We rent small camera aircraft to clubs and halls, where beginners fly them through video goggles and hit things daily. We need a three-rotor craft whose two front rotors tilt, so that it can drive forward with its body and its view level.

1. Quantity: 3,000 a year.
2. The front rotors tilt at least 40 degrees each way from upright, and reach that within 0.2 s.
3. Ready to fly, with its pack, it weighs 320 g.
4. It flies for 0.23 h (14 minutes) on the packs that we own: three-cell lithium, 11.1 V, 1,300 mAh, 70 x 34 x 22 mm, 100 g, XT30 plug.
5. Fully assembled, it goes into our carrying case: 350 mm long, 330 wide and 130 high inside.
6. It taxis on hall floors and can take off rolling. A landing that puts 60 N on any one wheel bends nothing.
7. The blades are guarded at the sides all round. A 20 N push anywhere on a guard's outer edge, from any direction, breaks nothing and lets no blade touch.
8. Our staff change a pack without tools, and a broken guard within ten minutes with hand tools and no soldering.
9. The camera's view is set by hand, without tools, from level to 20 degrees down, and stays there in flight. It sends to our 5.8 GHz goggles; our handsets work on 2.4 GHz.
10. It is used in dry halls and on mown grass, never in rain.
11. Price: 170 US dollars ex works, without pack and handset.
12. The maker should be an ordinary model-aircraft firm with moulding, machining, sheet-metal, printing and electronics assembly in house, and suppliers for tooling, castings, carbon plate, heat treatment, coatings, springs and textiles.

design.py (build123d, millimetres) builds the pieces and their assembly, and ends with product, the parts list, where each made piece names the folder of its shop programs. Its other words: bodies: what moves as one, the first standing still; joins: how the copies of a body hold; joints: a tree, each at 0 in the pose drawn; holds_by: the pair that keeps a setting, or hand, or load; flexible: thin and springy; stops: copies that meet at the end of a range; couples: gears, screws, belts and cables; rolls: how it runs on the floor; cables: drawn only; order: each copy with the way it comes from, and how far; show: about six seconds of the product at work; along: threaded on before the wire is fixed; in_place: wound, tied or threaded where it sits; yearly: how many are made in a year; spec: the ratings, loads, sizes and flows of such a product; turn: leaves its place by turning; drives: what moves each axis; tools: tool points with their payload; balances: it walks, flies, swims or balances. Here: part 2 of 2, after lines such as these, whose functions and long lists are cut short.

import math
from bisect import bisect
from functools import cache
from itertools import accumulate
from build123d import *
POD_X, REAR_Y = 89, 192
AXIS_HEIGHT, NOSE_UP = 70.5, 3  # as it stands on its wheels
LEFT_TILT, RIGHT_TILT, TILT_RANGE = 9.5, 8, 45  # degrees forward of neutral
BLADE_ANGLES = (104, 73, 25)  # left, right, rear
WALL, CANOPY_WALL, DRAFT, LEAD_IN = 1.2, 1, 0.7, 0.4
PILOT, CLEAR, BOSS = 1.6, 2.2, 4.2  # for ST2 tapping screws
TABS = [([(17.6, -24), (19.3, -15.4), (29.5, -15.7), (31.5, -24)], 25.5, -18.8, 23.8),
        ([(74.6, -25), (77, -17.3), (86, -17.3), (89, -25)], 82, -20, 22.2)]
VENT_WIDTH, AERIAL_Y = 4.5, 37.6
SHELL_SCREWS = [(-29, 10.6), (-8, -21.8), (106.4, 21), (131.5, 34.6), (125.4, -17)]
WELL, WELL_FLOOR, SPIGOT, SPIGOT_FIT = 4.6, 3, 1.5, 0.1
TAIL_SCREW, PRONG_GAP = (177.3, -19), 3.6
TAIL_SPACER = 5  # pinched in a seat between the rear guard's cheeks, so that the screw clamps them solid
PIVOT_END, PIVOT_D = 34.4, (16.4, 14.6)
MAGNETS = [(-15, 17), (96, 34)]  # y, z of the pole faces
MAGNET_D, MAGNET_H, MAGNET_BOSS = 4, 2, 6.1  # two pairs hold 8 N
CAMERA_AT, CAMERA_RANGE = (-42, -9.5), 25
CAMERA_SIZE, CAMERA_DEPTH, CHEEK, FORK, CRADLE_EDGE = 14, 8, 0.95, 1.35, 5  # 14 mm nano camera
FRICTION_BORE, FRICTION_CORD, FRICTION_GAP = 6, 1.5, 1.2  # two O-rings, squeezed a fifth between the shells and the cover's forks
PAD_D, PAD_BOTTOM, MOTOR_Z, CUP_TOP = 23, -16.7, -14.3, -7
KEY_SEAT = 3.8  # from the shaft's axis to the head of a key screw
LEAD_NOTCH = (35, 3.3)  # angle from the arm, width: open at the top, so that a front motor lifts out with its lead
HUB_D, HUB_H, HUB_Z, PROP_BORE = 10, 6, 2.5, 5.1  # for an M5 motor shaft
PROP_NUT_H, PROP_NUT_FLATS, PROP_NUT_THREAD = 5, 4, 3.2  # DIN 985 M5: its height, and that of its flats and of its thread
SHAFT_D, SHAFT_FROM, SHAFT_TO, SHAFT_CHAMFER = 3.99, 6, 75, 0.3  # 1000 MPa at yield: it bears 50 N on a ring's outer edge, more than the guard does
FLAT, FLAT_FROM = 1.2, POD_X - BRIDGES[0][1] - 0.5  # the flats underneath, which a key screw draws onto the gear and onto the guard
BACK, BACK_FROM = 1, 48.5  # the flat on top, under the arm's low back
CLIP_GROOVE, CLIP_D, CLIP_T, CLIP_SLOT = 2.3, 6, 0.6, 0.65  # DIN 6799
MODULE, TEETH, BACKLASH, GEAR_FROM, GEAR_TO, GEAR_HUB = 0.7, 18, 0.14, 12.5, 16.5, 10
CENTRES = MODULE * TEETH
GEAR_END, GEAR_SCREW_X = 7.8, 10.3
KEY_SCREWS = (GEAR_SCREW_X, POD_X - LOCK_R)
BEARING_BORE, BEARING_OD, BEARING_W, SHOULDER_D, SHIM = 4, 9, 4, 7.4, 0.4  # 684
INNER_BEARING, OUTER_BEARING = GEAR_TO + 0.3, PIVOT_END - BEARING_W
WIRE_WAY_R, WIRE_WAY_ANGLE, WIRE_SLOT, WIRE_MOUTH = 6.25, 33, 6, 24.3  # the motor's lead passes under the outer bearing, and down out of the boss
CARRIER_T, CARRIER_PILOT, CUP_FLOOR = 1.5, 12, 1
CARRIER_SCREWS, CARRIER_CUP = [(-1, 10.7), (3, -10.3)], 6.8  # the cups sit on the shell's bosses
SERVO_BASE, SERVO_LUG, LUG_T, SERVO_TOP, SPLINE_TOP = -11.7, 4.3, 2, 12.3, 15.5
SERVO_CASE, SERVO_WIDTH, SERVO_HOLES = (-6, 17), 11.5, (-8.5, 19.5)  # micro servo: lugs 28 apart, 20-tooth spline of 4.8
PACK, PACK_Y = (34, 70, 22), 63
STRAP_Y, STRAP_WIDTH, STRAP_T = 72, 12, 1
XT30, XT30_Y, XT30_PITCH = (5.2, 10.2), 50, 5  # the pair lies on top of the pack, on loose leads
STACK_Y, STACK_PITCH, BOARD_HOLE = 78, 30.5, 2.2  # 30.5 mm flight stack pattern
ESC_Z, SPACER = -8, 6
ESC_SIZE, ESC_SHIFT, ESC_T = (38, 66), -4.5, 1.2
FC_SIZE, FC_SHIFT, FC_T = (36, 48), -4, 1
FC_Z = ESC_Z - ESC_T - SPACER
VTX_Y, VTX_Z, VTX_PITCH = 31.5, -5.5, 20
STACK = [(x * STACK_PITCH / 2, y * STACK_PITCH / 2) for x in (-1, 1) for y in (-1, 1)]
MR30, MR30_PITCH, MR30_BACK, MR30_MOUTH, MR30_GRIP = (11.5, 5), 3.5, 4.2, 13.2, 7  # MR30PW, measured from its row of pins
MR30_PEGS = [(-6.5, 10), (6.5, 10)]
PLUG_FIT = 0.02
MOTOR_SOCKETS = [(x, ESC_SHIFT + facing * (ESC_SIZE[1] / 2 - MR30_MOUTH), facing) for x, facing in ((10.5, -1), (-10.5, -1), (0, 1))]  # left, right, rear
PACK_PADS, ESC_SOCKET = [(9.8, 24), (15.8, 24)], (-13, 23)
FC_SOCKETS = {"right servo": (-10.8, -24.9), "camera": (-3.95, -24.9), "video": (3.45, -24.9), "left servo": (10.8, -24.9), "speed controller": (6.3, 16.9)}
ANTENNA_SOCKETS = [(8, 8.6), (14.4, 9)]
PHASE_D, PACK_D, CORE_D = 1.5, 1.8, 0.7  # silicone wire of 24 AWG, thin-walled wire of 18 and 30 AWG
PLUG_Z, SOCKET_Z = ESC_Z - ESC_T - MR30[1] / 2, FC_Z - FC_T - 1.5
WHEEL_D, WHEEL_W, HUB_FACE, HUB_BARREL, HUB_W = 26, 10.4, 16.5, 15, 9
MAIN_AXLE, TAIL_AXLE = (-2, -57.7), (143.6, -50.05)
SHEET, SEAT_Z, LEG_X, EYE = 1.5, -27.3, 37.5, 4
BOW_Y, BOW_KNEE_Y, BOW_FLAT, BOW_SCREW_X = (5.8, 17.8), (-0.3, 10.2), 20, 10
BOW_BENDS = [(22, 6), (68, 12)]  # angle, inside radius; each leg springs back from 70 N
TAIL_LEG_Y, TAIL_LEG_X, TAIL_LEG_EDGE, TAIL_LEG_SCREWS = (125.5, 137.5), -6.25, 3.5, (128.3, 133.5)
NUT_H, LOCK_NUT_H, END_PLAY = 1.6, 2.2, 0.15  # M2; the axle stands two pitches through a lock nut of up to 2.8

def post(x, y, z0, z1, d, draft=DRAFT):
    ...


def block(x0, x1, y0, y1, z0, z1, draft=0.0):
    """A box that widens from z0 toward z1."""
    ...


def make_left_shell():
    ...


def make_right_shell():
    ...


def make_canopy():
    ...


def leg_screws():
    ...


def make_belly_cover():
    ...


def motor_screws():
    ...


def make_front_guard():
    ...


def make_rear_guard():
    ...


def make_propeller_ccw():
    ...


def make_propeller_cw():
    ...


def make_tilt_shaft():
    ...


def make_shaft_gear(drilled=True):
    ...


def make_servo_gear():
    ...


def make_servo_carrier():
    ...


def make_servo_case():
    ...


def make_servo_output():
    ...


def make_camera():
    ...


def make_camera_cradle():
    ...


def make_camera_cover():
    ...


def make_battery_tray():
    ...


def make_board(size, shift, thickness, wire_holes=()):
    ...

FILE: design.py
def make_speed_controller():
    pins = [(x + k * MR30_PITCH, y) for x, y, _ in MOTOR_SOCKETS for k in (-1, 0, 1)]
    pegs = [(x + across, y + facing * along) for x, y, facing in MOTOR_SOCKETS for across, along in MR30_PEGS]
    return make_board(ESC_SIZE, ESC_SHIFT, ESC_T, [(PACK_PADS, 2.15), (pins, 1.9), (pegs, 1)])


def make_flight_controller():
    return make_board(FC_SIZE, FC_SHIFT, FC_T)


def make_mr30(socket):
    """MR30 pair: the socket lies on a board at z = 0, with its mouth toward +y. Two bevelled corners key the plug."""
    (wide, high), tight = MR30, 0 if socket else PLUG_FIT
    with BuildPart() as half:
        add(block(-wide / 2, wide / 2, *((MR30_BACK, MR30_MOUTH) if socket else (MR30_MOUTH, MR30_MOUTH + MR30_GRIP)), 0, high))
        with BuildSketch(Plane.XZ.offset(-MR30_MOUTH)) as nose:
            with Locations((0, high / 2)):
                Rectangle(wide - 1.4 + tight, high - 1.4 + tight)
            chamfer(nose.vertices().group_by(Axis.X)[0], 1)
        extrude(amount=5.5, mode=Mode.SUBTRACT if socket else Mode.ADD)
        if socket:
            for x in (-MR30_PITCH, 0, MR30_PITCH):
                add([block(x - 0.8, x + 0.8, -0.8, MR30_BACK, high / 2 - 0.8, high / 2 + 0.8), post(x, 0, -ESC_T, high / 2, 1.5, 0)])
            for x, y in MR30_PEGS:
                add([block(*sorted((0.8 * x, 1.15 * x)), y - 1, y + 1, 0, 1.5), post(x, y, -ESC_T, 0, 0.8, 0)])
    return half.part


def make_video_transmitter():
    with BuildPart() as unit:
        with BuildSketch():
            RectangleRounded(VTX_PITCH + 6, 17, 2)
            with GridLocations(VTX_PITCH, 0, 2, 1):
                Circle(CLEAR / 2, mode=Mode.SUBTRACT)
        extrude(amount=-1)
        add(block(-6.5, 6.5, -7, 5, -3.5, -1))
    return unit.part


def make_pack():
    with BuildPart() as pack:
        Box(*PACK, align=(Align.CENTER, Align.CENTER, Align.MIN))
        fillet(pack.edges(), 3)
    return pack.part


def make_strap():
    with BuildPart() as strap:
        with BuildSketch(Plane.XZ) as loop:
            for grow, mode in ((STRAP_T, Mode.ADD), (0, Mode.SUBTRACT)):
                with BuildSketch(mode=Mode.PRIVATE) as side, Locations((0, (PACK[2] - WALL) / 2)):
                    Rectangle(PACK[0] + 2 * grow, PACK[2] + WALL + 2 * grow)
                    fillet(side.vertices().group_by(Axis.Y)[-1], 3 + grow)
                add(side.sketch, mode=mode)
        extrude(amount=STRAP_WIDTH / 2, both=True)
    return strap.part


def make_xt30(socket):
    """XT30 pair, parted at z = 0."""
    with BuildPart() as half:
        with BuildSketch():
            Rectangle(*XT30)
        extrude(amount=-10 if socket else 6)
        with BuildSketch():
            SlotOverall(*(size + (0 if socket else PLUG_FIT) for size in (8.6, 3.7)), rotation=90)
        extrude(amount=-5, mode=Mode.SUBTRACT if socket else Mode.ADD)
    return half.part


# ---------------------------------------------------------------- Landing gear
def bow_stations():
    """Along the middle of the bow's left half: length run, x, z and slope at the ends of each bend."""
    (first, small), (second, large) = BOW_BENDS
    small, large, a = small + SHEET / 2, large + SHEET / 2, math.radians(first)
    x, z = BOW_FLAT + small * math.sin(a), SEAT_Z - SHEET / 2 - small * (1 - math.cos(a))
    straight = (LEG_X - SHEET / 2 - large * (1 - math.sin(a)) - x) / math.cos(a)
    run, cx, cz = BOW_FLAT + small * a, x + straight * math.cos(a) - large * math.sin(a), z - straight * math.sin(a) - large * math.cos(a)
    turns = [a + math.radians(second) * k / 4 for k in range(5)]
    return [(0, 0, SEAT_Z - SHEET / 2, 0), (BOW_FLAT, BOW_FLAT, SEAT_Z - SHEET / 2, 0), (run, x, z, a),
            *((run + straight + large * (t - a), cx + large * math.sin(t), cz + large * math.cos(t), t) for t in turns)]


def bow_edges(run):
    """The y of the strip's two edges: the legs sweep forward."""
    stations = bow_stations()
    part = max(run - stations[2][0], 0) / (stations[-1][0] - stations[2][0])
    return [top + (knee - top) * part for top, knee in zip(BOW_Y, BOW_KNEE_Y)]


def leg_blade(front, back, top, axle):
    """A leg's straight end (y, z): from its full width at top down to the eye round the axle."""
    centre, touch = Vector(axle), []
    for corner, way in ((Vector(front, top), 1), (Vector(back, top), -1)):
        angle = math.degrees(math.acos(EYE / (corner - centre).length))
        touch.append(centre + (corner - centre).normalized().rotate(Axis.Z, way * angle) * EYE)
    with BuildSketch() as blade:
        with BuildLine():
            Polyline(touch[1], (back, top), (front, top), touch[0])
            ThreePointArc(touch[0], centre - (0, EYE), touch[1])
        make_face()
        with Locations(centre):
            Circle(CLEAR / 2, mode=Mode.SUBTRACT)
    return blade.sketch


def make_gear_bow():
    stations = bow_stations()
    face = lambda k, off: (stations[k][1] + off * math.sin(stations[k][3]), stations[k][2] + off * math.cos(stations[k][3]))
    with BuildPart() as bow:
        with BuildSketch(Plane.XZ):
            with BuildLine():
                for off in (SHEET / 2, -SHEET / 2):
                    Line(face(0, off), face(1, off))
                    TangentArc(face(1, off), face(2, off), tangent=(1, 0))
                    Line(face(2, off), face(3, off))
                    ThreePointArc(face(3, off), face(5, off), face(7, off))
                for k in (0, 7):
                    Line(face(k, SHEET / 2), face(k, -SHEET / 2))
            make_face()
        extrude(amount=-20)
        frames = [[(face(k, off)[0], y, face(k, off)[1]) for off, y in zip((2, 2, -2, -2), (*edges, *edges[::-1]))] for k, edges in enumerate(bow_edges(s[0]) for s in stations)]
        add(Solid.make_loft([Wire.make_polygon(frame) for frame in frames], ruled=True), mode=Mode.INTERSECT)
        extrude(Plane.YZ.offset(LEG_X - SHEET) * leg_blade(*BOW_KNEE_Y, stations[-1][2], MAIN_AXLE), SHEET, dir=(1, 0, 0))
        add(post(*leg_screws()[0], -35, -20, CLEAR, 0), mode=Mode.SUBTRACT)
        mirror(about=Plane.YZ)
    return bow.part


def make_tail_leg():
    knee = SEAT_Z - 2 * SHEET
    with BuildPart() as leg:
        with BuildSketch(Plane.XZ.offset(-TAIL_LEG_Y[0])):
            with BuildLine():
                Polyline((TAIL_LEG_X + SHEET, SEAT_Z), (TAIL_LEG_EDGE, SEAT_Z), (TAIL_LEG_EDGE, SEAT_Z - SHEET), (TAIL_LEG_X + SHEET, SEAT_Z - SHEET))
                TangentArc((TAIL_LEG_X + SHEET, SEAT_Z - SHEET), (TAIL_LEG_X, knee), tangent=(-1, 0))
                TangentArc((TAIL_LEG_X + SHEET, SEAT_Z), (TAIL_LEG_X - SHEET, knee), tangent=(-1, 0))
                Line((TAIL_LEG_X, knee), (TAIL_LEG_X - SHEET, knee))
            make_face()
        extrude(amount=TAIL_LEG_Y[0] - TAIL_LEG_Y[1])
        extrude(Plane.YZ.offset(TAIL_LEG_X - SHEET) * leg_blade(*TAIL_LEG_Y, knee, TAIL_AXLE), SHEET, dir=(1, 0, 0))
        add([post(*at, -30, -20, CLEAR, 0) for at in leg_screws()[1:]], mode=Mode.SUBTRACT)
    return leg.part


def make_hub_half():
    with BuildPart() as hub:
        add([post(0, 0, 0, HUB_W / 2 - 1, HUB_BARREL - 0.14), post(0, 0, HUB_W / 2 - 1, HUB_W / 2, HUB_FACE, 0)])
        for spot in PolarLocations(5.1, 8).local_locations:
            add(post(spot.position.X, spot.position.Y, 1, HUB_W / 2, 2.7), mode=Mode.SUBTRACT)
        Hole(CLEAR / 2)
    return hub.part


def make_tyre():
    with BuildPart() as tyre:
        with BuildSketch(Plane.XZ) as section:
            bore, recess, step, half = HUB_BARREL / 2, HUB_FACE / 2 + 0.05, HUB_W / 2 - 1, WHEEL_W / 2
            Polygon((bore, -step), (recess, -step), (recess + 0.4, -half), (WHEEL_D / 2 - 0.15, -half), (WHEEL_D / 2, 0),
                    (WHEEL_D / 2 - 0.15, half), (recess + 0.4, half), (recess, step), (bore, step), align=None)
            fillet(section.vertices().group_by(Axis.X)[-2], 3.4)
        revolve(axis=Axis.Z)
    return tyre.part


# ---------------------------------------------------------------- Motor and standard parts
def make_motor_stator():
    with BuildPart() as stator:
        add([post(0, 0, 0, 3, 17, 0), post(0, 0, 3, 3.8, 7, 0), post(0, 0, 3.8, 11.8, 13.4, 0)])
        add([post(0, 0, 0, 13, 2.04, 0), *(post(x, y, 0, 3, 2, 0) for x, y in motor_screws())], mode=Mode.SUBTRACT)
    return stator.part


def make_motor_bell():
    seat_z = HUB_Z - MOTOR_Z
    with BuildPart() as bell:
        with BuildSketch(Plane.XZ):
            Polygon((0, 0.5), (1, 0.5), (1, 11.85), (3, 11.85), (3, 12.3), (6.95, 12.3), (6.95, 3.5), (9, 3.5), (9, 12.6), (8.2, 13.3), (4.7, 15.5), (4.7, seat_z - 0.5),
                    (3.6, seat_z), (2.5, seat_z), (2.5, seat_z + 11.8), (2.1, seat_z + 12.2), (0, seat_z + 12.2), align=None)
        revolve(axis=Axis.Z)
        with BuildSketch(Plane.XY.offset(12)), PolarLocations(6, 6):
            SlotOverall(3.6, 1.7, rotation=90)
        extrude(amount=4, mode=Mode.SUBTRACT)
    return bell.part


def make_pan_screw(d, length, tapping=True):
    head, high = (1.9 * d, 0.83 * d) if tapping else (2 * d, 0.8 * d)
    tip = [(0.1 * d, -length), (d / 2, 0.8 * d - length)] if tapping else [(0.38 * d, -length), (d / 2, 0.12 * d - length)]
    with BuildPart() as screw:
        with BuildSketch(Plane.XZ):
            Polygon((0, -length), *tip, (d / 2, 0), (head / 2, 0), (head / 2, 0.55 * high), (0.33 * head, high), (0, high), align=None)
        revolve(axis=Axis.Z)
        with Locations((0, 0, high)):
            for turn in (0, 90):
                Box(0.55 * head, 0.22 * d, high, rotation=(0, 0, turn), mode=Mode.SUBTRACT)
    return screw.part


def make_socket_screw(length):
    """ISO 4762 M2."""
    with BuildPart() as screw:
        add([post(0, 0, -length, 0, 2, 0), post(0, 0, 0, 2, 3.8, 0)])
        chamfer([screw.edges().sort_by(Axis.Z)[k] for k in (0, -1)], 0.2)
        with BuildSketch(Plane.XY.offset(2)):
            RegularPolygon(0.75, 6, major_radius=False)
        extrude(amount=-1.1, mode=Mode.SUBTRACT)
    return screw.part


def make_e_clip():
    with BuildPart() as clip:
        with BuildSketch():
            Circle(CLIP_D / 2)
            Circle(CLIP_GROOVE / 2, mode=Mode.SUBTRACT)
            Polygon((0, -0.95), (CLIP_D / 2, -1.05), (CLIP_D / 2, 1.05), (0, 0.95), align=None, mode=Mode.SUBTRACT)
        extrude(amount=CLIP_T)
    return clip.part


def make_nut(d, flats, high, overall=None):
    with BuildPart() as nut:
        with BuildSketch():
            RegularPolygon(flats / 2, 6, major_radius=False)
        extrude(amount=high)
        if overall:
            add(post(0, 0, overall, high, 0.8 * flats, 20))
        Hole(d / 2)
    return nut.part


def make_ring(bore, outside, width):
    with BuildPart() as ring:
        Cylinder(outside / 2, width, align=(Align.CENTER, Align.CENTER, Align.MIN))
        if bore:
            Hole(bore / 2)
    return ring.part


def make_o_ring():
    with BuildPart() as ring:
        Torus((FRICTION_BORE + FRICTION_CORD) / 2, FRICTION_CORD / 2)
    return ring.part


# ---------------------------------------------------------------- Places
CRAFT = Pos(0, 0, AXIS_HEIGHT) * Rot(-NOSE_UP, 0, 0)
OUT, IN, DOWN, FLIP = Rot(0, 90, 0), Rot(0, -90, 0), Rot(180, 0, 0), Rot(0, 0, 180)
SIDES = [CRAFT, CRAFT * FLIP]
PODS = [CRAFT * Rot(LEFT_TILT, 0, 0), CRAFT * Rot(RIGHT_TILT, 0, 0) * FLIP]
SHAFTS = [pod * OUT for pod in PODS]
CARRIERS = [CRAFT * OUT, CRAFT * Rot(0, 180, 0) * OUT]  # the left servo lies above the axis, the right one below
SERVOS = [carrier * Pos(-CENTRES, 0, 0) for carrier in CARRIERS]
OUTPUTS = [servo * Rot(0, 0, 180 / TEETH + turn) for servo, turn in zip(SERVOS, (-LEFT_TILT, RIGHT_TILT))]
GUARDS = [*(pod * Pos(POD_X, 0, 0) * FLIP for pod in PODS), CRAFT * Pos(0, REAR_Y, 0) * Rot(0, 0, -90)]
ROTORS = [guard * Rot(0, 0, blade + turn) for guard, blade, turn in zip(GUARDS, BLADE_ANGLES, (180, 0, 90))]
CAMERA = CRAFT * Pos(0, *CAMERA_AT)
CAMERA_PIVOTS = [CAMERA * way * Pos(0, 0, CAMERA_SIZE / 2 + CHEEK + FORK) for way in (OUT, IN)]
AXLES = [CRAFT * Pos(LEG_X, *MAIN_AXLE) * OUT, CRAFT * Pos(-LEG_X, *MAIN_AXLE) * IN, CRAFT * Pos(TAIL_LEG_X, *TAIL_AXLE) * OUT]
WHEELS = [axle * Pos(0, 0, NUT_H + END_PLAY + HUB_W / 2) for axle in AXLES]
ESC = CRAFT * Pos(0, STACK_Y, ESC_Z - ESC_T)
MOTOR_PLUGS = [ESC * Pos(x, y, 0) * (Rot(0, 180, 0) if facing > 0 else DOWN) for x, y, facing in MOTOR_SOCKETS]
POWER = CRAFT * Plane((0, XT30_Y, PACK[2] + XT30[0] / 2), x_dir=(0, 0, 1), z_dir=(0, -1, 0)).location
FC = CRAFT * Pos(0, STACK_Y, FC_Z) * Rot(0, 180, 0)  # its sockets, button and lamps face the belly cover
LEG_SCREWS = [(-BOW_SCREW_X, sum(BOW_Y) / 2), *leg_screws()]

if __name__ == "__main__":
    front_guard, ccw, stator, bell = make_front_guard(), make_propeller_ccw(), make_motor_stator(), make_motor_bell()
    shaft, shaft_gear, servo_gear, carrier = make_tilt_shaft(), make_shaft_gear(), make_servo_gear(), make_servo_carrier()
    servo_case, servo_output, hub, tyre = make_servo_case(), make_servo_output(), make_hub_half(), make_tyre()
    inner_ring, outer_ring = make_ring(BEARING_BORE, 5.6, BEARING_W), make_ring(5.9, BEARING_OD, BEARING_W)
    shim, spacer, magnet, o_ring = make_ring(4.05, 5.6, SHIM), make_ring(CLEAR, 4, SPACER), make_ring(0, MAGNET_D, MAGNET_H), make_o_ring()
    short_screw, shell_screw, stack_screw, tab_screw = make_pan_screw(2, 5), make_pan_screw(2, 6), make_pan_screw(2, 14), make_pan_screw(1.7, 5)
    m2_screw, cap_screw, axle_screw, e_clip = make_pan_screw(2, 4, False), make_socket_screw(5), make_socket_screw(16), make_e_clip()
    nut, lock_nut, propeller_nut = make_nut(2, 4, NUT_H), make_nut(2, 4, NUT_H, LOCK_NUT_H), make_nut(5, 8, PROP_NUT_FLATS, PROP_NUT_H)
    motor_socket, motor_plug = make_mr30(True), make_mr30(False)
    assembly = Compound(children=[
        CRAFT * make_right_shell(),  # Right shell-1
        CRAFT * make_left_shell(),  # Left shell-1
        CRAFT * make_canopy(),  # Canopy-1
        CRAFT * make_belly_cover(),  # Belly cover-1
        *[CRAFT * Pos(WELL_FLOOR, *at) * OUT * shell_screw for at in SHELL_SCREWS],  # Shell screw
        CRAFT * Pos(PRONG_GAP + 1.55, *TAIL_SCREW) * OUT * stack_screw,  # Long screw-1
        *[CRAFT * Pos(side * (face + 1), y, z) * turn * tab_screw for side, turn in ((1, OUT), (-1, IN)) for _, y, z, face in TABS],  # Tab screw
        *[CRAFT * Pos(0, y, z + below) * magnet for below in (-MAGNET_H, 0) for y, z in MAGNETS],  # Magnet
        *[place * front_guard for place in GUARDS[:2]],  # Front guard
        GUARDS[2] * make_rear_guard(),  # Rear guard-1
        CRAFT * Pos(-TAIL_SPACER / 2, *TAIL_SCREW) * OUT * make_ring(CLEAR, 4, TAIL_SPACER),  # Tail spacer-1
        *[place * Pos(0, 0, MOTOR_Z) * stator for place in GUARDS],  # Motor stator
        *[place * Pos(0, 0, MOTOR_Z) * bell for place in ROTORS],  # Motor bell
        *[place * Pos(x, y, PAD_BOTTOM + 0.8) * DOWN * m2_screw for place in GUARDS for x, y in motor_screws()],  # M2 screw
        ROTORS[0] * Pos(0, 0, HUB_Z) * make_propeller_cw(),  # Propeller CW-1
        *[place * Pos(0, 0, HUB_Z) * ccw for place in ROTORS[1:]],  # Propeller CCW
        *[place * Pos(0, 0, HUB_Z + HUB_H) * propeller_nut for place in ROTORS],  # Propeller nut
        *[place * shaft for place in SHAFTS],  # Tilt shaft
        *[place * shaft_gear for place in SHAFTS],  # Shaft gear
        *[place * Pos(KEY_SEAT, 0, x) * OUT * cap_screw for place in SHAFTS for x in KEY_SCREWS],  # Key screw
        *[place * Pos(0, 0, GEAR_END - CLIP_T) * e_clip for place in SHAFTS],  # E-clip
        *[place * Pos(0, 0, PIVOT_END) * shim for place in SHAFTS],  # Shim
        *[place * Pos(0, 0, x) * inner_ring for place in SHAFTS for x in (INNER_BEARING, OUTER_BEARING)],  # Bearing inner ring
        *[place * Pos(0, 0, x) * outer_ring for place in CARRIERS for x in (INNER_BEARING, OUTER_BEARING)],  # Bearing outer ring
        *[place * carrier for place in CARRIERS],  # Servo carrier
        *[place * Pos(*at, INNER_BEARING - CUP_FLOOR) * DOWN * short_screw for place in CARRIERS for at in CARRIER_SCREWS],  # Short screw
        *[place * servo_case for place in SERVOS],  # Servo case
        *[place * servo_output for place in OUTPUTS],  # Servo output
        *[place * servo_gear for place in OUTPUTS],  # Servo gear
        *[place * Pos(0, 0, GEAR_TO) * m2_screw for place in OUTPUTS],  # M2 screw
        *[place * Pos(0, y, SERVO_LUG) * DOWN * shell_screw for place in SERVOS for y in SERVO_HOLES],  # Shell screw
        CAMERA * make_camera(),  # Camera-1
        CAMERA * make_camera_cradle(),  # Camera cradle-1
        CAMERA * make_camera_cover(),  # Camera cover-1
        *[place * cap_screw for place in CAMERA_PIVOTS],  # Pivot screw
        *[place * Pos(0, 0, FRICTION_GAP / 2) * o_ring for place in CAMERA_PIVOTS],  # Friction ring
        CRAFT * make_battery_tray(),  # Battery tray-1
        ESC * make_speed_controller(),  # Speed controller-1
        *[place * motor_socket for place in MOTOR_PLUGS],  # Motor socket
        *[place * motor_plug for place in MOTOR_PLUGS],  # Motor plug
        FC * make_flight_controller(),  # Flight controller-1
        *[CRAFT * Pos(x, STACK_Y + y, FC_Z) * spacer for x, y in STACK],  # Spacer
        *[CRAFT * Pos(x, STACK_Y + y, FC_Z - FC_T) * DOWN * stack_screw for x, y in STACK],  # Long screw
        CRAFT * Pos(0, VTX_Y, VTX_Z) * make_video_transmitter(),  # Video transmitter-1
        *[CRAFT * Pos(side * VTX_PITCH / 2, VTX_Y, VTX_Z - 1) * DOWN * short_screw for side in (1, -1)],  # Short screw
        CRAFT * Pos(0, PACK_Y, 0) * make_pack(),  # Battery-1
        CRAFT * Pos(0, STRAP_Y, 0) * make_strap(),  # Strap-1
        POWER * make_xt30(True),  # Power socket-1
        POWER * make_xt30(False),  # Power plug-1
        CRAFT * make_gear_bow(),  # Gear bow-1
        CRAFT * make_tail_leg(),  # Tail leg-1
        *[CRAFT * Pos(*at, SEAT_Z - SHEET) * DOWN * shell_screw for at in LEG_SCREWS],  # Shell screw
        *[place * Pos(0, 0, -SHEET) * DOWN * axle_screw for place in AXLES],  # Axle screw
        *[place * nut for place in AXLES],  # Axle nut
        *[place * Pos(0, 0, HUB_W / 2 + END_PLAY) * lock_nut for place in WHEELS],  # Wheel nut
        *[place * turn * hub for place in WHEELS for turn in (Rot(0, 0, 0), DOWN)],  # Hub half
        *[place * tyre for place in WHEELS],  # Tyre
    ])


# ---------------------------------------------------------------- Product
def at(x, y, z, frame=CRAFT):
    return [round(v, 3) for v in (frame * Pos(x, y, z)).position]


def way(x, y, z, frame=CRAFT):
    return [round(v, 5) for v in (frame * Pos(x, y, z)).position - frame.position]


def copies(name, *numbers):
    return [f"{name}-{k}" for k in numbers]


def put(names, direction=None, travel=20, frame=CRAFT):
    return {"put": names if isinstance(names, list) else [names], **({"from": way(*direction, frame), "travel": travel} if direction else {})}


def made(folder, material, finish):
    return {"folder": folder, "material": material, "finish": finish}


def tapped(d, pitch, start, end, male=False):
    return {"male": male, "d": d, "pitch": pitch, "from": list(start), "to": list(end)}


def bearing(k):
    return [f"Bearing inner ring-{k}", f"Bearing outer ring-{k}"]


def motor_steps(k, guard):
    return [put(guard), put([f"Motor stator-{k}", f"Motor bell-{k}"], (0, 0, 1), 35, GUARDS[k - 1]),
            put(copies("M2 screw", *range(4 * k - 3, 4 * k + 1)), (0, 0, -1), 15, GUARDS[k - 1])]


def tilt_steps(k):
    """One side's tilt unit and pod, each built aside and fitted to the open shell. The motor's lead is then threaded through the boss, and gets its plug."""
    frame, out, inward, under = CARRIERS[k - 1], (0, 0, 1), (0, 0, -1), (1, 0, 0)
    return [{"group": f"servo {k}", "steps": [put([f"Servo case-{k}", f"Servo output-{k}"]), put(f"Servo gear-{k}", out, 10, frame), put(f"M2 screw-{12 + k}", out, 10, frame)]},
            {"group": f"tilt unit {k}", "steps": [
                put(f"Servo carrier-{k}"), put(bearing(2 * k - 1), inward, 15, frame), put(f"Tilt shaft-{k}", out, 20, frame), put(f"Shaft gear-{k}", inward, 15, frame),
                put(f"E-clip-{k}", (-1, 0, 0), 10, SHAFTS[k - 1]), put(f"Key screw-{2 * k - 1}", under, 15, SHAFTS[k - 1]),
                put(f"@servo {k}", (-1, 0, 0), 20, frame), put(copies("Shell screw", 4 + 2 * k, 5 + 2 * k), inward, 25, frame)]},
            put(bearing(2 * k), out, 10, frame), put(f"@tilt unit {k}", inward, 80, frame), put(copies("Short screw", 2 * k - 1, 2 * k), inward, 35, frame),
            {"group": f"pod {k}", "steps": motor_steps(k, f"Front guard-{k}")},
            put(f"Shim-{k}", out, 45, frame), put(f"@pod {k}", out, 50, frame), put(f"Key screw-{2 * k}", under, 20, SHAFTS[k - 1]),
            put(f"Friction ring-{k}", inward, 10, frame)]


def axle_steps(k):
    frame, out = AXLES[k - 1], (0, 0, 1)
    return [{"group": f"wheel {k}", "steps": [put(f"Tyre-{k}"), put(f"Hub half-{2 * k - 1}", out, 10, frame), put(f"Hub half-{2 * k}", (0, 0, -1), 10, frame)]},
            put(f"Axle screw-{k}", (0, 0, -1), 22, frame), put(f"Axle nut-{k}", out, 20, frame), put(f"@wheel {k}", out, 20, frame), put(f"Wheel nut-{k}", out, 10, frame)]


def stop(spot, heading, body="airframe", frame=CRAFT):
    return [body, at(*spot, frame), way(*Vector(heading).normalized(), frame)]


def cable(d, colour, *stops):
    return {"d": d, "finish": colour if colour == "steel" else f"{colour} rubber", "through": list(stops)}


def ribbon(colours, path, first_body="airframe"):
    """Thin cores side by side at the sockets' pitch of 1 mm."""
    return [cable(CORE_D, colour, *(stop((x + k - (len(colours) - 1) / 2, y, z), heading, "airframe" if n else first_body) for n, ((x, y, z), heading) in enumerate(path)))
            for k, colour in enumerate(colours)]


def into_socket(name):
    """The last stretch of a lead to one of the flight controller's front sockets."""
    x, y = FC_SOCKETS[name]
    return [((-x, STACK_Y + y - gap, SOCKET_Z), AFT) for gap in (5, 2)]


def into_plug(motor, k):
    x, y, facing = MOTOR_SOCKETS[motor]
    return stop((x + (k - 1) * MR30_PITCH * (-1 if motor == 1 else 1), STACK_Y + y + facing * (MR30_MOUTH + MR30_GRIP), PLUG_Z), (0, -facing, 0))

def front_phase(motor, k):
    """Out through the notch in the cup, in a slack loop under the arm, under the outer bearing, and aft along the wall to its plug."""
    side, guard, pod = 1 - 2 * motor, GUARDS[motor], ("left pod", "right pod")[motor]
    notch, out = guard * Rot(0, 0, LEAD_NOTCH[0]), k - 1
    across, up = -side * out * 0.54 * PHASE_D, 0 if out else 0.9 * PHASE_D  # three wires in a bundle
    turn, r = math.radians(17 * out), WIRE_WAY_R - PHASE_D / 2 - 0.1
    y, z = -r * math.sin(turn), -r * math.cos(turn)
    return cable(PHASE_D, PHASE_COLOURS[k],
                 *(stop((along, -across, MOTOR_Z + 0.85 + up), LEFT, pod, notch) for along in (8.4, 11.5)),
                 stop((19, 8.4 - across, -13.6 + up), (1, -0.1, 0.05), pod, guard), stop((30, 4.6 + side * out * 1.7, -11.6 + up / 2), (1, -0.35, 0.3), pod, guard),
                 *(stop((side * x, y, z), (-side, 0, 0)) for x in (PIVOT_END + 2, WIRE_MOUTH + 1.3)), stop((side * 20.6, y + 1.1 - 0.1 * out, z - 2.3), (-side, 0.6 - 0.2 * out, -1.2)),
                 stop((side * 19.3, 8.5 - 0.7 * out, -14.4 - 1.9 * out), (0, 1, -0.2)), stop((side * (20.1 + 0.1 * out), 20.3, -11.7 - 1.6 * out), (-side * 0.3, 1, 0)), into_plug(motor, k))


def rear_phase(k):
    across, up = (k - 1) * 0.52 * PHASE_D, 0 if k != 1 else 0.9 * PHASE_D
    return cable(PHASE_D, PHASE_COLOURS[k], stop((8.4, across, MOTOR_Z + 0.85 + up), LEFT, frame=GUARDS[2]), stop((across, 162, -13.5 + up), FORE),
                 stop((2 * (k - 1) * PHASE_D / 1.5, 138, -12.6), FORE), stop((3 * (k - 1), 125, -11.8), FORE), into_plug(2, k))


def pack_leads(k, colour):
    """From the pack's front to its plug, and from the socket down behind the pack to the speed controller; k = 0 is the plus."""
    x, (pad_x, pad_y), bend = (k - 0.5) * XT30_PITCH, PACK_PADS[k], 3.2 * PACK_D
    front, back, z = PACK_Y - PACK[1] / 2, PACK_Y + PACK[1] / 2, PACK[2] + XT30[0] / 2
    return [cable(PACK_D, colour, stop((x, front, 17.5), FORE), stop((x, front - bend, 17.5 + bend), ABOVE), stop((x, front, 17.5 + 2 * bend), AFT), stop((x, XT30_Y - 6, z), AFT)),
            cable(PACK_D, colour, stop((x, XT30_Y + 10, z), AFT), stop((pad_x, back + 2.8 - bend, z + 2), AFT), stop((pad_x, back + 2.8, z + 2 - bend), BELOW),
                  stop((pad_x, STACK_Y + pad_y, ESC_Z), BELOW))]


def antenna(socket, side, sleeve_end, tip):
    """A control antenna: along the belly, out between the tail's prongs, and ending in a bare tip."""
    x, y = -socket[0], STACK_Y + socket[1]
    heading = Vector(tip) - Vector(sleeve_end)
    return [cable(1.1, "black", stop((x, y, FC_Z - FC_T - 2), (0.3, 1, -0.3)), stop((x + 4, y + 12, -22.2), (0.2, 1, 0)), stop((4.4 * side, 124, -22.6), AFT),
                  stop((4.4 * side, 138, -23.4), (0, 1, -0.25)), stop((4.4 * side, 150, -28), (0.05 * side, 1, -0.35)), stop(sleeve_end, heading)),
            cable(0.5, "steel", stop(sleeve_end, heading), stop(tip, heading))]


PHASE_COLOURS = ("red", "black", "black")
AFT, FORE = (0, 1, 0), (0, -1, 0)
LEFT, RIGHT, ABOVE, BELOW = (1, 0, 0), (-1, 0, 0), (0, 0, 1), (0, 0, -1)
WHITE, BLACK = "#ecebe6 plastic", "#151515 plastic"
MOTOR = "brushless outrunner motor 1308 2500 KV 11.1 V 12 A peak"
SERVO = "micro servo 12 g 5 V 0.2 N m, metal gears"
ROTOR_NAMES, WHEEL_NAMES = ("left rotor", "right rotor", "rear rotor"), ("left wheel", "right wheel", "tail wheel")
PROPELLERS = ("Propeller CW-1", "Propeller CCW-1", "Propeller CCW-2")

product = {
    "name": "FrSky Rover 3 tilt-rotor FPV tricopter",
    "yearly": 3000,
    "pieces": {
        "Right shell": made("right_shell", "PC-ABS", WHITE),
        "Left shell": made("left_shell", "PC-ABS", WHITE),
        "Canopy": made("canopy", "PC-ABS", "#232323 plastic"),
        "Belly cover": made("belly_cover", "PC-ABS", WHITE),
        "Front guard": made("front_guard", "PC-ABS", WHITE),
        "Rear guard": made("rear_guard", "PC-ABS", WHITE),
        "Propeller CW": made("propeller_cw", "PA6-GF30", BLACK),
        "Propeller CCW": made("propeller_ccw", "PA6-GF30", BLACK),
        "Tilt shaft": {**made("tilt_shaft", "stainless steel 420", "stainless steel"),
                       "threads": [tapped(2, 0.4, (FLAT, 0, along), (-far, 0, along)) for along, far in zip(KEY_SCREWS, (SHAFT_D / 2, BACK))]},
        "Shaft gear": made("shaft_gear", "acetal (POM)", "white plastic"),
        "Servo gear": made("servo_gear", "PA6-GF30", "#d8d2bc plastic"),
        "Servo carrier": made("servo_carrier", "PA6", BLACK),
        "Camera cradle": made("camera_cradle", "PA6", WHITE),
        "Camera cover": made("camera_cover", "PC", "clear"),
        "Battery tray": made("battery_tray", "PC-ABS", BLACK),
        "Speed controller": made("speed_controller", "FR4", "black"),
        "Flight controller": made("flight_controller", "FR4", "black"),
        "Gear bow": made("gear_bow", "aluminium 7075-T6", "black anodised"),
        "Tail leg": made("tail_leg", "aluminium 5052-H32", "black anodised"),
        "Hub half": made("hub_half", "PA6", "#b9bdb4 plastic"),
        "Tyre": made("tyre", "foam", "black rubber"),
        "Motor stator": {"bought": MOTOR, "material": "aluminium", "finish": "black anodised", "grams": 7.5,
                         "threads": [tapped(2, 0.4, (x, y, 0), (x, y, 3)) for x, y in motor_screws()]},
        "Motor bell": {"bought": MOTOR, "material": "steel", "finish": "black anodised", "grams": 5.5,
                       "threads": [tapped(5, 0.8, (0, 0, HUB_Z - MOTOR_Z + 12.2), (0, 0, HUB_Z - MOTOR_Z + 2), True)]},
        "Servo case": {"bought": SERVO, "material": "ABS", "finish": BLACK, "grams": 11.2},
        "Servo output": {"bought": SERVO, "material": "brass", "finish": "brass", "grams": 0.8, "threads": [tapped(2, 0.4, (0, 0, SPLINE_TOP), (0, 0, SPLINE_TOP - 4.5))]},
        "Camera": {"bought": "FPV nano camera 14 mm 5 V 0.6 W", "material": "ABS", "finish": BLACK, "grams": 3.5,
                   "threads": [tapped(2, 0.4, (side * CAMERA_SIZE / 2, 0, 0), (side * (CAMERA_SIZE / 2 - 3.3), 0, 0)) for side in (1, -1)]},
        "Video transmitter": {"bought": "video transmitter module 5.8 GHz 600 mW 5 V 2 W", "material": "FR4", "finish": "dark green", "grams": 3},
        "Battery": {"bought": "LiPo flight pack 3S 11.1 V 1300 mAh 45C with balance lead", "material": "lithium polymer", "finish": BLACK, "grams": 100},
        "Strap": {"bought": "hook-and-loop strap 12 x 160", "material": "fabric", "finish": "black fabric", "grams": 1, "flexible": True},
        "Motor socket": {"bought": "MR30PW connector, male half for boards, 15 A, 30 A peak", "material": "PA6", "finish": "yellow plastic", "grams": 1.3},
        "Motor plug": {"bought": "MR30 connector, female half, 15 A, 30 A peak", "material": "PA6", "finish": "yellow plastic", "grams": 1.2},
        "Power socket": {"bought": "XT30 connector, male half, 30 A", "material": "PA6", "finish": "yellow plastic", "grams": 0.9},
        "Power plug": {"bought": "XT30 connector, female half, 30 A", "material": "PA6", "finish": "yellow plastic", "grams": 0.9},
        "Bearing inner ring": {"bought": "BEARING 684"},
        "Bearing outer ring": {"bought": "BEARING 684"},
        "Shim": {"bought": "shim washer 4 x 5.6 x 0.4", "material": "stainless steel 304", "finish": "steel"},  # picked to suit each pod's end play
        "Spacer": {"bought": "nylon spacer 2.2 x 4 x 6", "material": "PA6", "finish": BLACK},
        "Tail spacer": {"bought": "nylon spacer 2.2 x 4 x 5", "material": "PA6", "finish": WHITE},
        "Magnet": {"bought": "MAGNET 4x2"},
        "Friction ring": {"bought": "ORING 6x1.5"},
        "Short screw": {"bought": "TAPPING 2x5"},
        "Shell screw": {"bought": "TAPPING 2x6"},
        "Long screw": {"bought": "TAPPING 2x14"},
        "Tab screw": {"bought": "TAPPING 1.7x5"},
        "M2 screw": {"bought": "ISO7045 M2x4", "finish": "blackened steel"},  # this, the key screw and the pivot screw have a thread-locking patch
        "Pivot screw": {"bought": "ISO4762 M2x5"},
        "Axle screw": {"bought": "ISO4762 M2x16 12.9", "finish": "zinc flake steel"},  # as strong as the leg that carries it
        "Key screw": {"bought": "ISO4762 M2x5"},
        "E-clip": {"bought": "DIN6799 2.3"},
        "Axle nut": {"bought": "ISO4032 M2"},
        "Wheel nut": {"bought": "ISO10511 M2"},
        "Propeller nut": {"bought": "aluminium propeller lock nut M5 with nylon insert, low form", "material": "aluminium", "finish": "black anodised",
                          "threads": [tapped(5, 0.8, (0, 0, 0), (0, 0, PROP_NUT_THREAD))]}},
    "bodies": {
        "airframe": ["Right shell-1", "Left shell-1"],
        **{f"{side} pod": [*(f"{name}-{k}" for name in ("Front guard", "Tilt shaft", "Shaft gear", "E-clip", "Shim", "Motor stator")), *copies("Key screw", 2 * k - 1, 2 * k),
                           *copies("Bearing inner ring", 2 * k - 1, 2 * k), *copies("M2 screw", *range(4 * k - 3, 4 * k + 1))] for k, side in ((1, "left"), (2, "right"))},
        **{f"{side} servo": [f"Servo output-{k}", f"Servo gear-{k}", f"M2 screw-{12 + k}"] for k, side in ((1, "left"), (2, "right"))},
        **{name: [f"Motor bell-{k + 1}", PROPELLERS[k], f"Propeller nut-{k + 1}"] for k, name in enumerate(ROTOR_NAMES)},
        **{name: [f"Tyre-{k + 1}", *copies("Hub half", 2 * k + 1, 2 * k + 2)] for k, name in enumerate(WHEEL_NAMES)},
        "camera": ["Camera-1", "Camera cradle-1", "Camera cover-1", *copies("Pivot screw", 1, 2)]},
    "joins": [
        *([f"Bearing outer ring-{k}", holder, "press"] for k, holder in enumerate(("Servo carrier-1", "Left shell-1", "Servo carrier-2", "Right shell-1"), 1)),
        *([f"Hub half-{k}", f"Tyre-{(k + 1) // 2}", "glue"] for k in range(1, 7)),
        *([f"Magnet-{k}", holder, "glue"] for k, holder in enumerate(("Right shell-1", "Right shell-1", "Canopy-1", "Canopy-1"), 1)),
        ["Magnet-3", "Magnet-1", "magnet"], ["Magnet-4", "Magnet-2", "magnet"],
        *([f"Motor socket-{k}", "Speed controller-1", "solder"] for k in (1, 2, 3)), ["Power socket-1", "Battery-1", "rests"],
        *([f"Motor plug-{k}", f"Motor socket-{k}", "press"] for k in (1, 2, 3)), ["Power plug-1", "Power socket-1", "press"],  # sprung contacts hold the plugs, and they are pulled by hand
        ["Strap-1", "Battery tray-1", "tie"], ["Strap-1", "Battery-1", "tie"]],  # the strap closes by hook and loop
    "joints": [
        *({"name": f"{side} tilt", "type": "hinge", "on": "airframe", "moves": f"{side} pod", "at": at(x, 0, 0), "axis": [1, 0, 0], "range": [-TILT_RANGE - tilt, TILT_RANGE - tilt]}
          for side, x, tilt in (("left", OUTER_BEARING, LEFT_TILT), ("right", -OUTER_BEARING, RIGHT_TILT))),
        *({"name": f"{side} servo", "type": "hinge", "on": "airframe", "moves": f"{side} servo", "at": at(0, 0, SERVO_TOP, servo), "axis": [1, 0, 0]}
          for side, servo in zip(("left", "right"), SERVOS)),
        *({"name": name, "type": "hinge", "on": on, "moves": name, "at": at(0, 0, MOTOR_Z + 8, guard), "axis": way(0, 0, 1, guard)}
          for name, on, guard in zip(ROTOR_NAMES, ("left pod", "right pod", "airframe"), GUARDS)),
        *({"name": name, "type": "hinge", "on": "airframe", "moves": name, "at": at(0, 0, 0, wheel), "axis": [1, 0, 0]} for name, wheel in zip(WHEEL_NAMES, WHEELS)),
        {"name": "camera tilt", "type": "hinge", "on": "airframe", "moves": "camera", "at": at(0, *CAMERA_AT), "axis": [1, 0, 0], "range": [0, CAMERA_RANGE],
         "holds_by": ["Friction ring-1", "Camera cover-1"]}],
    "stops": [{"joint": "camera tilt", "at": end, "between": [piece, "Left shell-1"]} for end, piece in ((0, "Camera-1"), (CAMERA_RANGE, "Camera cradle-1"))],
    "couples": [{"follows": f"{side} servo", "drive": f"{side} tilt", "ratio": -1, "between": [f"Servo gear-{k}", f"Shaft gear-{k}"]} for k, side in ((1, "left"), (2, "right"))],
    # A motor gives 3.8 mN m for each ampere, and 27,750 rpm unloaded on 11.1 V. In its propeller's wash it bears 7 A, and 12 A for a moment;
    # the propeller asks about 2.5 A in a hover and 5 A at full throttle, for 2.1 N.
    "drives": [
        *({"joint": f"{side} tilt", "by": [f"Servo case-{k}", f"Servo output-{k}"], "rated": 0.07, "peak": 0.19, "speed": 600} for k, side in ((1, "left"), (2, "right"))),
        *({"joint": name, "by": [f"Motor stator-{k}", f"Motor bell-{k}"], "rated": 0.026, "peak": 0.045, "speed": 166500} for k, name in enumerate(ROTOR_NAMES, 1))],
    "tools": [{"on": "Camera-1", "at": at(0, -13.5, 0, CAMERA), "payload_kg": 0}],
    "balances": True,
    "rolls": {"along": [0, -1, 0], "wheels": [[name, f"Tyre-{k}"] for k, name in enumerate(WHEEL_NAMES, 1)]},
    # Rails:
    #   11.1 V, 21 A for good and 36 A for a moment: pack (1.3 Ah, 45C, 58 A), XT30, speed controller; up to 1.3 A go on, through a 2 A fuse, to the flight controller
    #     in the seven-core lead, on two cores a pole. Both boards also bear four cells. Like every flight pack it has no cut-out of its own: the flight controller
    #     measures it, and warns the pilot in the goggles and by telemetry.
    #   5 V, 2 A: a step-down converter on the flight controller for the two servos alone, which take 0.75 A each when they stall.
    #   5 V, 2 A: a second one for the camera, the video transmitter and the logic, 0.7 A together.
    #   3.3 V: a regulator on each board, 0.6 A for microcontroller, inertial sensor, receiver and on-screen display, 0.15 A for the three motor controllers.
    # Drivers and inputs:
    #   Left, right and rear motor: three half bridges each on the speed controller (7 A, 12 A at the peak), each with its gate driver, by three phase wires and an MR30 plug;
    #     their back-EMF is the position sensor.
    #   Left and right servo: driver and potentiometer are in the case; 5 V, ground and a pulse line come from the flight controller in a three-core lead.
    #   Camera and video transmitter: 5 V, ground and video on the flight controller, which writes its display into the video, and a data line for the transmitter's settings.
    #   Inertial sensor, bind button and lamps are on the flight controller; two antennas feed its receiver.
    # Stop: the radio's arming switch or a lost link ends the motors' pulses. There is no brake and no main switch; the XT30, right under the canopy, is pulled.
    # The thin leads end in keyed JST SH plugs, the antennas in U.FL plugs; these and the pack's balance lead aren't drawn
    "cables": [
        *(front_phase(motor, k) for motor in (0, 1) for k in range(3)), *(rear_phase(k) for k in range(3)), *pack_leads(0, "red"), *pack_leads(1, "black"),
        *ribbon(("white", "white", "white", "black", "black", "red", "red"), [
            ((ESC_SOCKET[0], STACK_Y + ESC_SOCKET[1] + 2, ESC_Z + 1.5), AFT), ((ESC_SOCKET[0], 107, ESC_Z + 1.5), AFT), ((ESC_SOCKET[0] + 1, 112.5, -12.3), BELOW),
            ((ESC_SOCKET[0] + 3, 107, SOCKET_Z), (0.3, -1, 0)), ((-FC_SOCKETS["speed controller"][0], STACK_Y + FC_SOCKETS["speed controller"][1] + 2, SOCKET_Z), FORE)]),
        *ribbon(("orange", "red", "brown"), [((-9, SERVO_CASE[1], CENTRES), AFT), ((-9, 20.5, CENTRES - 3.5), BELOW), ((-8, 20.8, -1), (0.1, 0.1, -1)),
                                            ((-5, 22.6, -12), BELOW), ((-6.5, 29.3, SOCKET_Z), AFT), *into_socket("left servo")]),
        *ribbon(("orange", "red", "brown"), [((9, SERVO_CASE[1], -CENTRES), AFT), ((10, 29.3, SOCKET_Z), AFT), *into_socket("right servo")]),
        *ribbon(("yellow", "red", "black"), [((0, CAMERA_AT[0] + CAMERA_DEPTH / 2, CAMERA_AT[1]), AFT), ((0, -24, -2), AFT), ((0, -8, -5.6), AFT), ((0, 17.5, -5.6), AFT),
                                            ((0, 21.5, -10.5), BELOW), ((2, 28.5, SOCKET_Z), AFT), *into_socket("camera")], "camera"),
        *ribbon(("white", "yellow", "red", "black"), [((-2.8, VTX_Y - 2, VTX_Z - 3.5), BELOW), ((-FC_SOCKETS["video"][0], VTX_Y + 7, SOCKET_Z), AFT), *into_socket("video")]),
        cable(1.1, "black", stop((0.5, VTX_Y + 4, VTX_Z - 3.5), BELOW), stop((0, AERIAL_Y, -24), BELOW), stop((0, AERIAL_Y, -29.6), BELOW)),
        *antenna(ANTENNA_SOCKETS[0], 1, (10, 195, -41.6), (14, 217, -48)), *antenna(ANTENNA_SOCKETS[1], -1, (-10, 188, -39.3), (-14, 212, -48.7))],
    # The pack's lead is soldered to the bare speed controller, and each motor's plug to its lead while the shells lie open.
    # In the closed fuselage the leads are only plugged in, through the belly opening. A front guard comes off by its five screws, with nothing unplugged.
    "order": [
        put("Right shell-1"), *tilt_steps(2),
        {"group": "left half", "steps": [put("Left shell-1"), *tilt_steps(1)]},
        {"group": "camera", "steps": [put("Camera cradle-1"), put("Camera-1", ABOVE), put("Camera cover-1", (0, -1, 0), 25), put("Pivot screw-1", LEFT, 10), put("Pivot screw-2", RIGHT, 10)]},
        {"group": "speed controller", "steps": [put("Speed controller-1"), put(copies("Motor socket", 1, 2, 3), BELOW)]},
        {"group": "stack", "steps": [put("Flight controller-1"), put(copies("Long screw", 2, 3, 4, 5), BELOW), put(copies("Spacer", 1, 2, 3, 4), ABOVE), put("@speed controller", ABOVE)]},
        {"group": "tray", "steps": [put("Battery tray-1"), {"put": ["Strap-1"], "in_place": "threaded"}, put("Video transmitter-1", BELOW),
                                    put(copies("Short screw", 5, 6), BELOW), put("@stack", BELOW)]},
        {"group": "rear rotor", "steps": [*motor_steps(3, "Rear guard-1"), put("Tail spacer-1", BELOW, 10)]},
        put("@camera", LEFT, 45), put("@tray", LEFT, 70), put("@rear rotor", LEFT, 80), put(copies("Magnet", 1, 2), LEFT, 10),
        put("@left half", LEFT, 90), put([*copies("Shell screw", 1, 2, 3, 4, 5), "Long screw-1"], LEFT, 40),
        *({"put": [f"Motor plug-{k}"], "path": [way(0, 6 * facing, 0), way(0, 0, -30)]} for k, (_, _, facing) in enumerate(MOTOR_SOCKETS, 1)),
        {"group": "bow", "steps": [put("Gear bow-1"), *axle_steps(1), *axle_steps(2)]},
        {"group": "undercarriage", "steps": [put("Belly cover-1"), put("@bow", BELOW), put("Tail leg-1", BELOW), put(copies("Shell screw", 10, 11, 12, 13), BELOW, 40), *axle_steps(3)]},
        put("@undercarriage", BELOW, 30), put(copies("Tab screw", 1, 2), LEFT, 8), put(copies("Tab screw", 3, 4), RIGHT, 8),
        *(step for k, guard in enumerate(GUARDS) for step in (put(PROPELLERS[k], ABOVE, 20, guard), put(f"Propeller nut-{k + 1}", ABOVE, 10, guard))),
        {"put": ["Battery-1"], "turn": {"at": at(0, PACK_Y + PACK[1] / 2, 8), "axis": [1, 0, 0], "angle": -18}, "path": [way(0, -13.3, 4.3), way(0, 0, 50)]},
        put("Power socket-1", ABOVE, 30), {"put": ["Power plug-1"], "path": [way(0, -6, 0), way(0, 0, 30)]},
        {"group": "canopy", "steps": [put("Canopy-1"), put(copies("Magnet", 3, 4), BELOW, 10)]}, put("@canopy", ABOVE, 30)],
    "show": [
        {"move": {"left rotor": -720, "right rotor": 720, "rear rotor": 720, "left tilt": -LEFT_TILT, "right tilt": -RIGHT_TILT}, "seconds": 1, "steady": True},
        {"move": {"left rotor": -2520, "right rotor": 2520, "rear rotor": 2520, "left tilt": 35, "right tilt": 36, "roll": 160}, "seconds": 1.6, "steady": True},
        {"move": {"left rotor": -3960, "right rotor": 3960, "rear rotor": 3960, "left tilt": 20, "right tilt": -38, "camera tilt": 20}, "seconds": 1.2, "steady": True},
        {"move": {"left rotor": -5400, "right rotor": 5400, "rear rotor": 5400, "left tilt": -50, "right tilt": -48, "roll": 0}, "seconds": 1.4, "steady": True},
        {"move": {"left rotor": -6120, "right rotor": 6120, "rear rotor": 6120, "left tilt": 0, "right tilt": 0, "camera tilt": 0}, "seconds": 0.8, "steady": True}],
    "spec": {"size": [297, 311, 112], "grams": 320, "volts": 11.1, "run_hours": 0.23}}
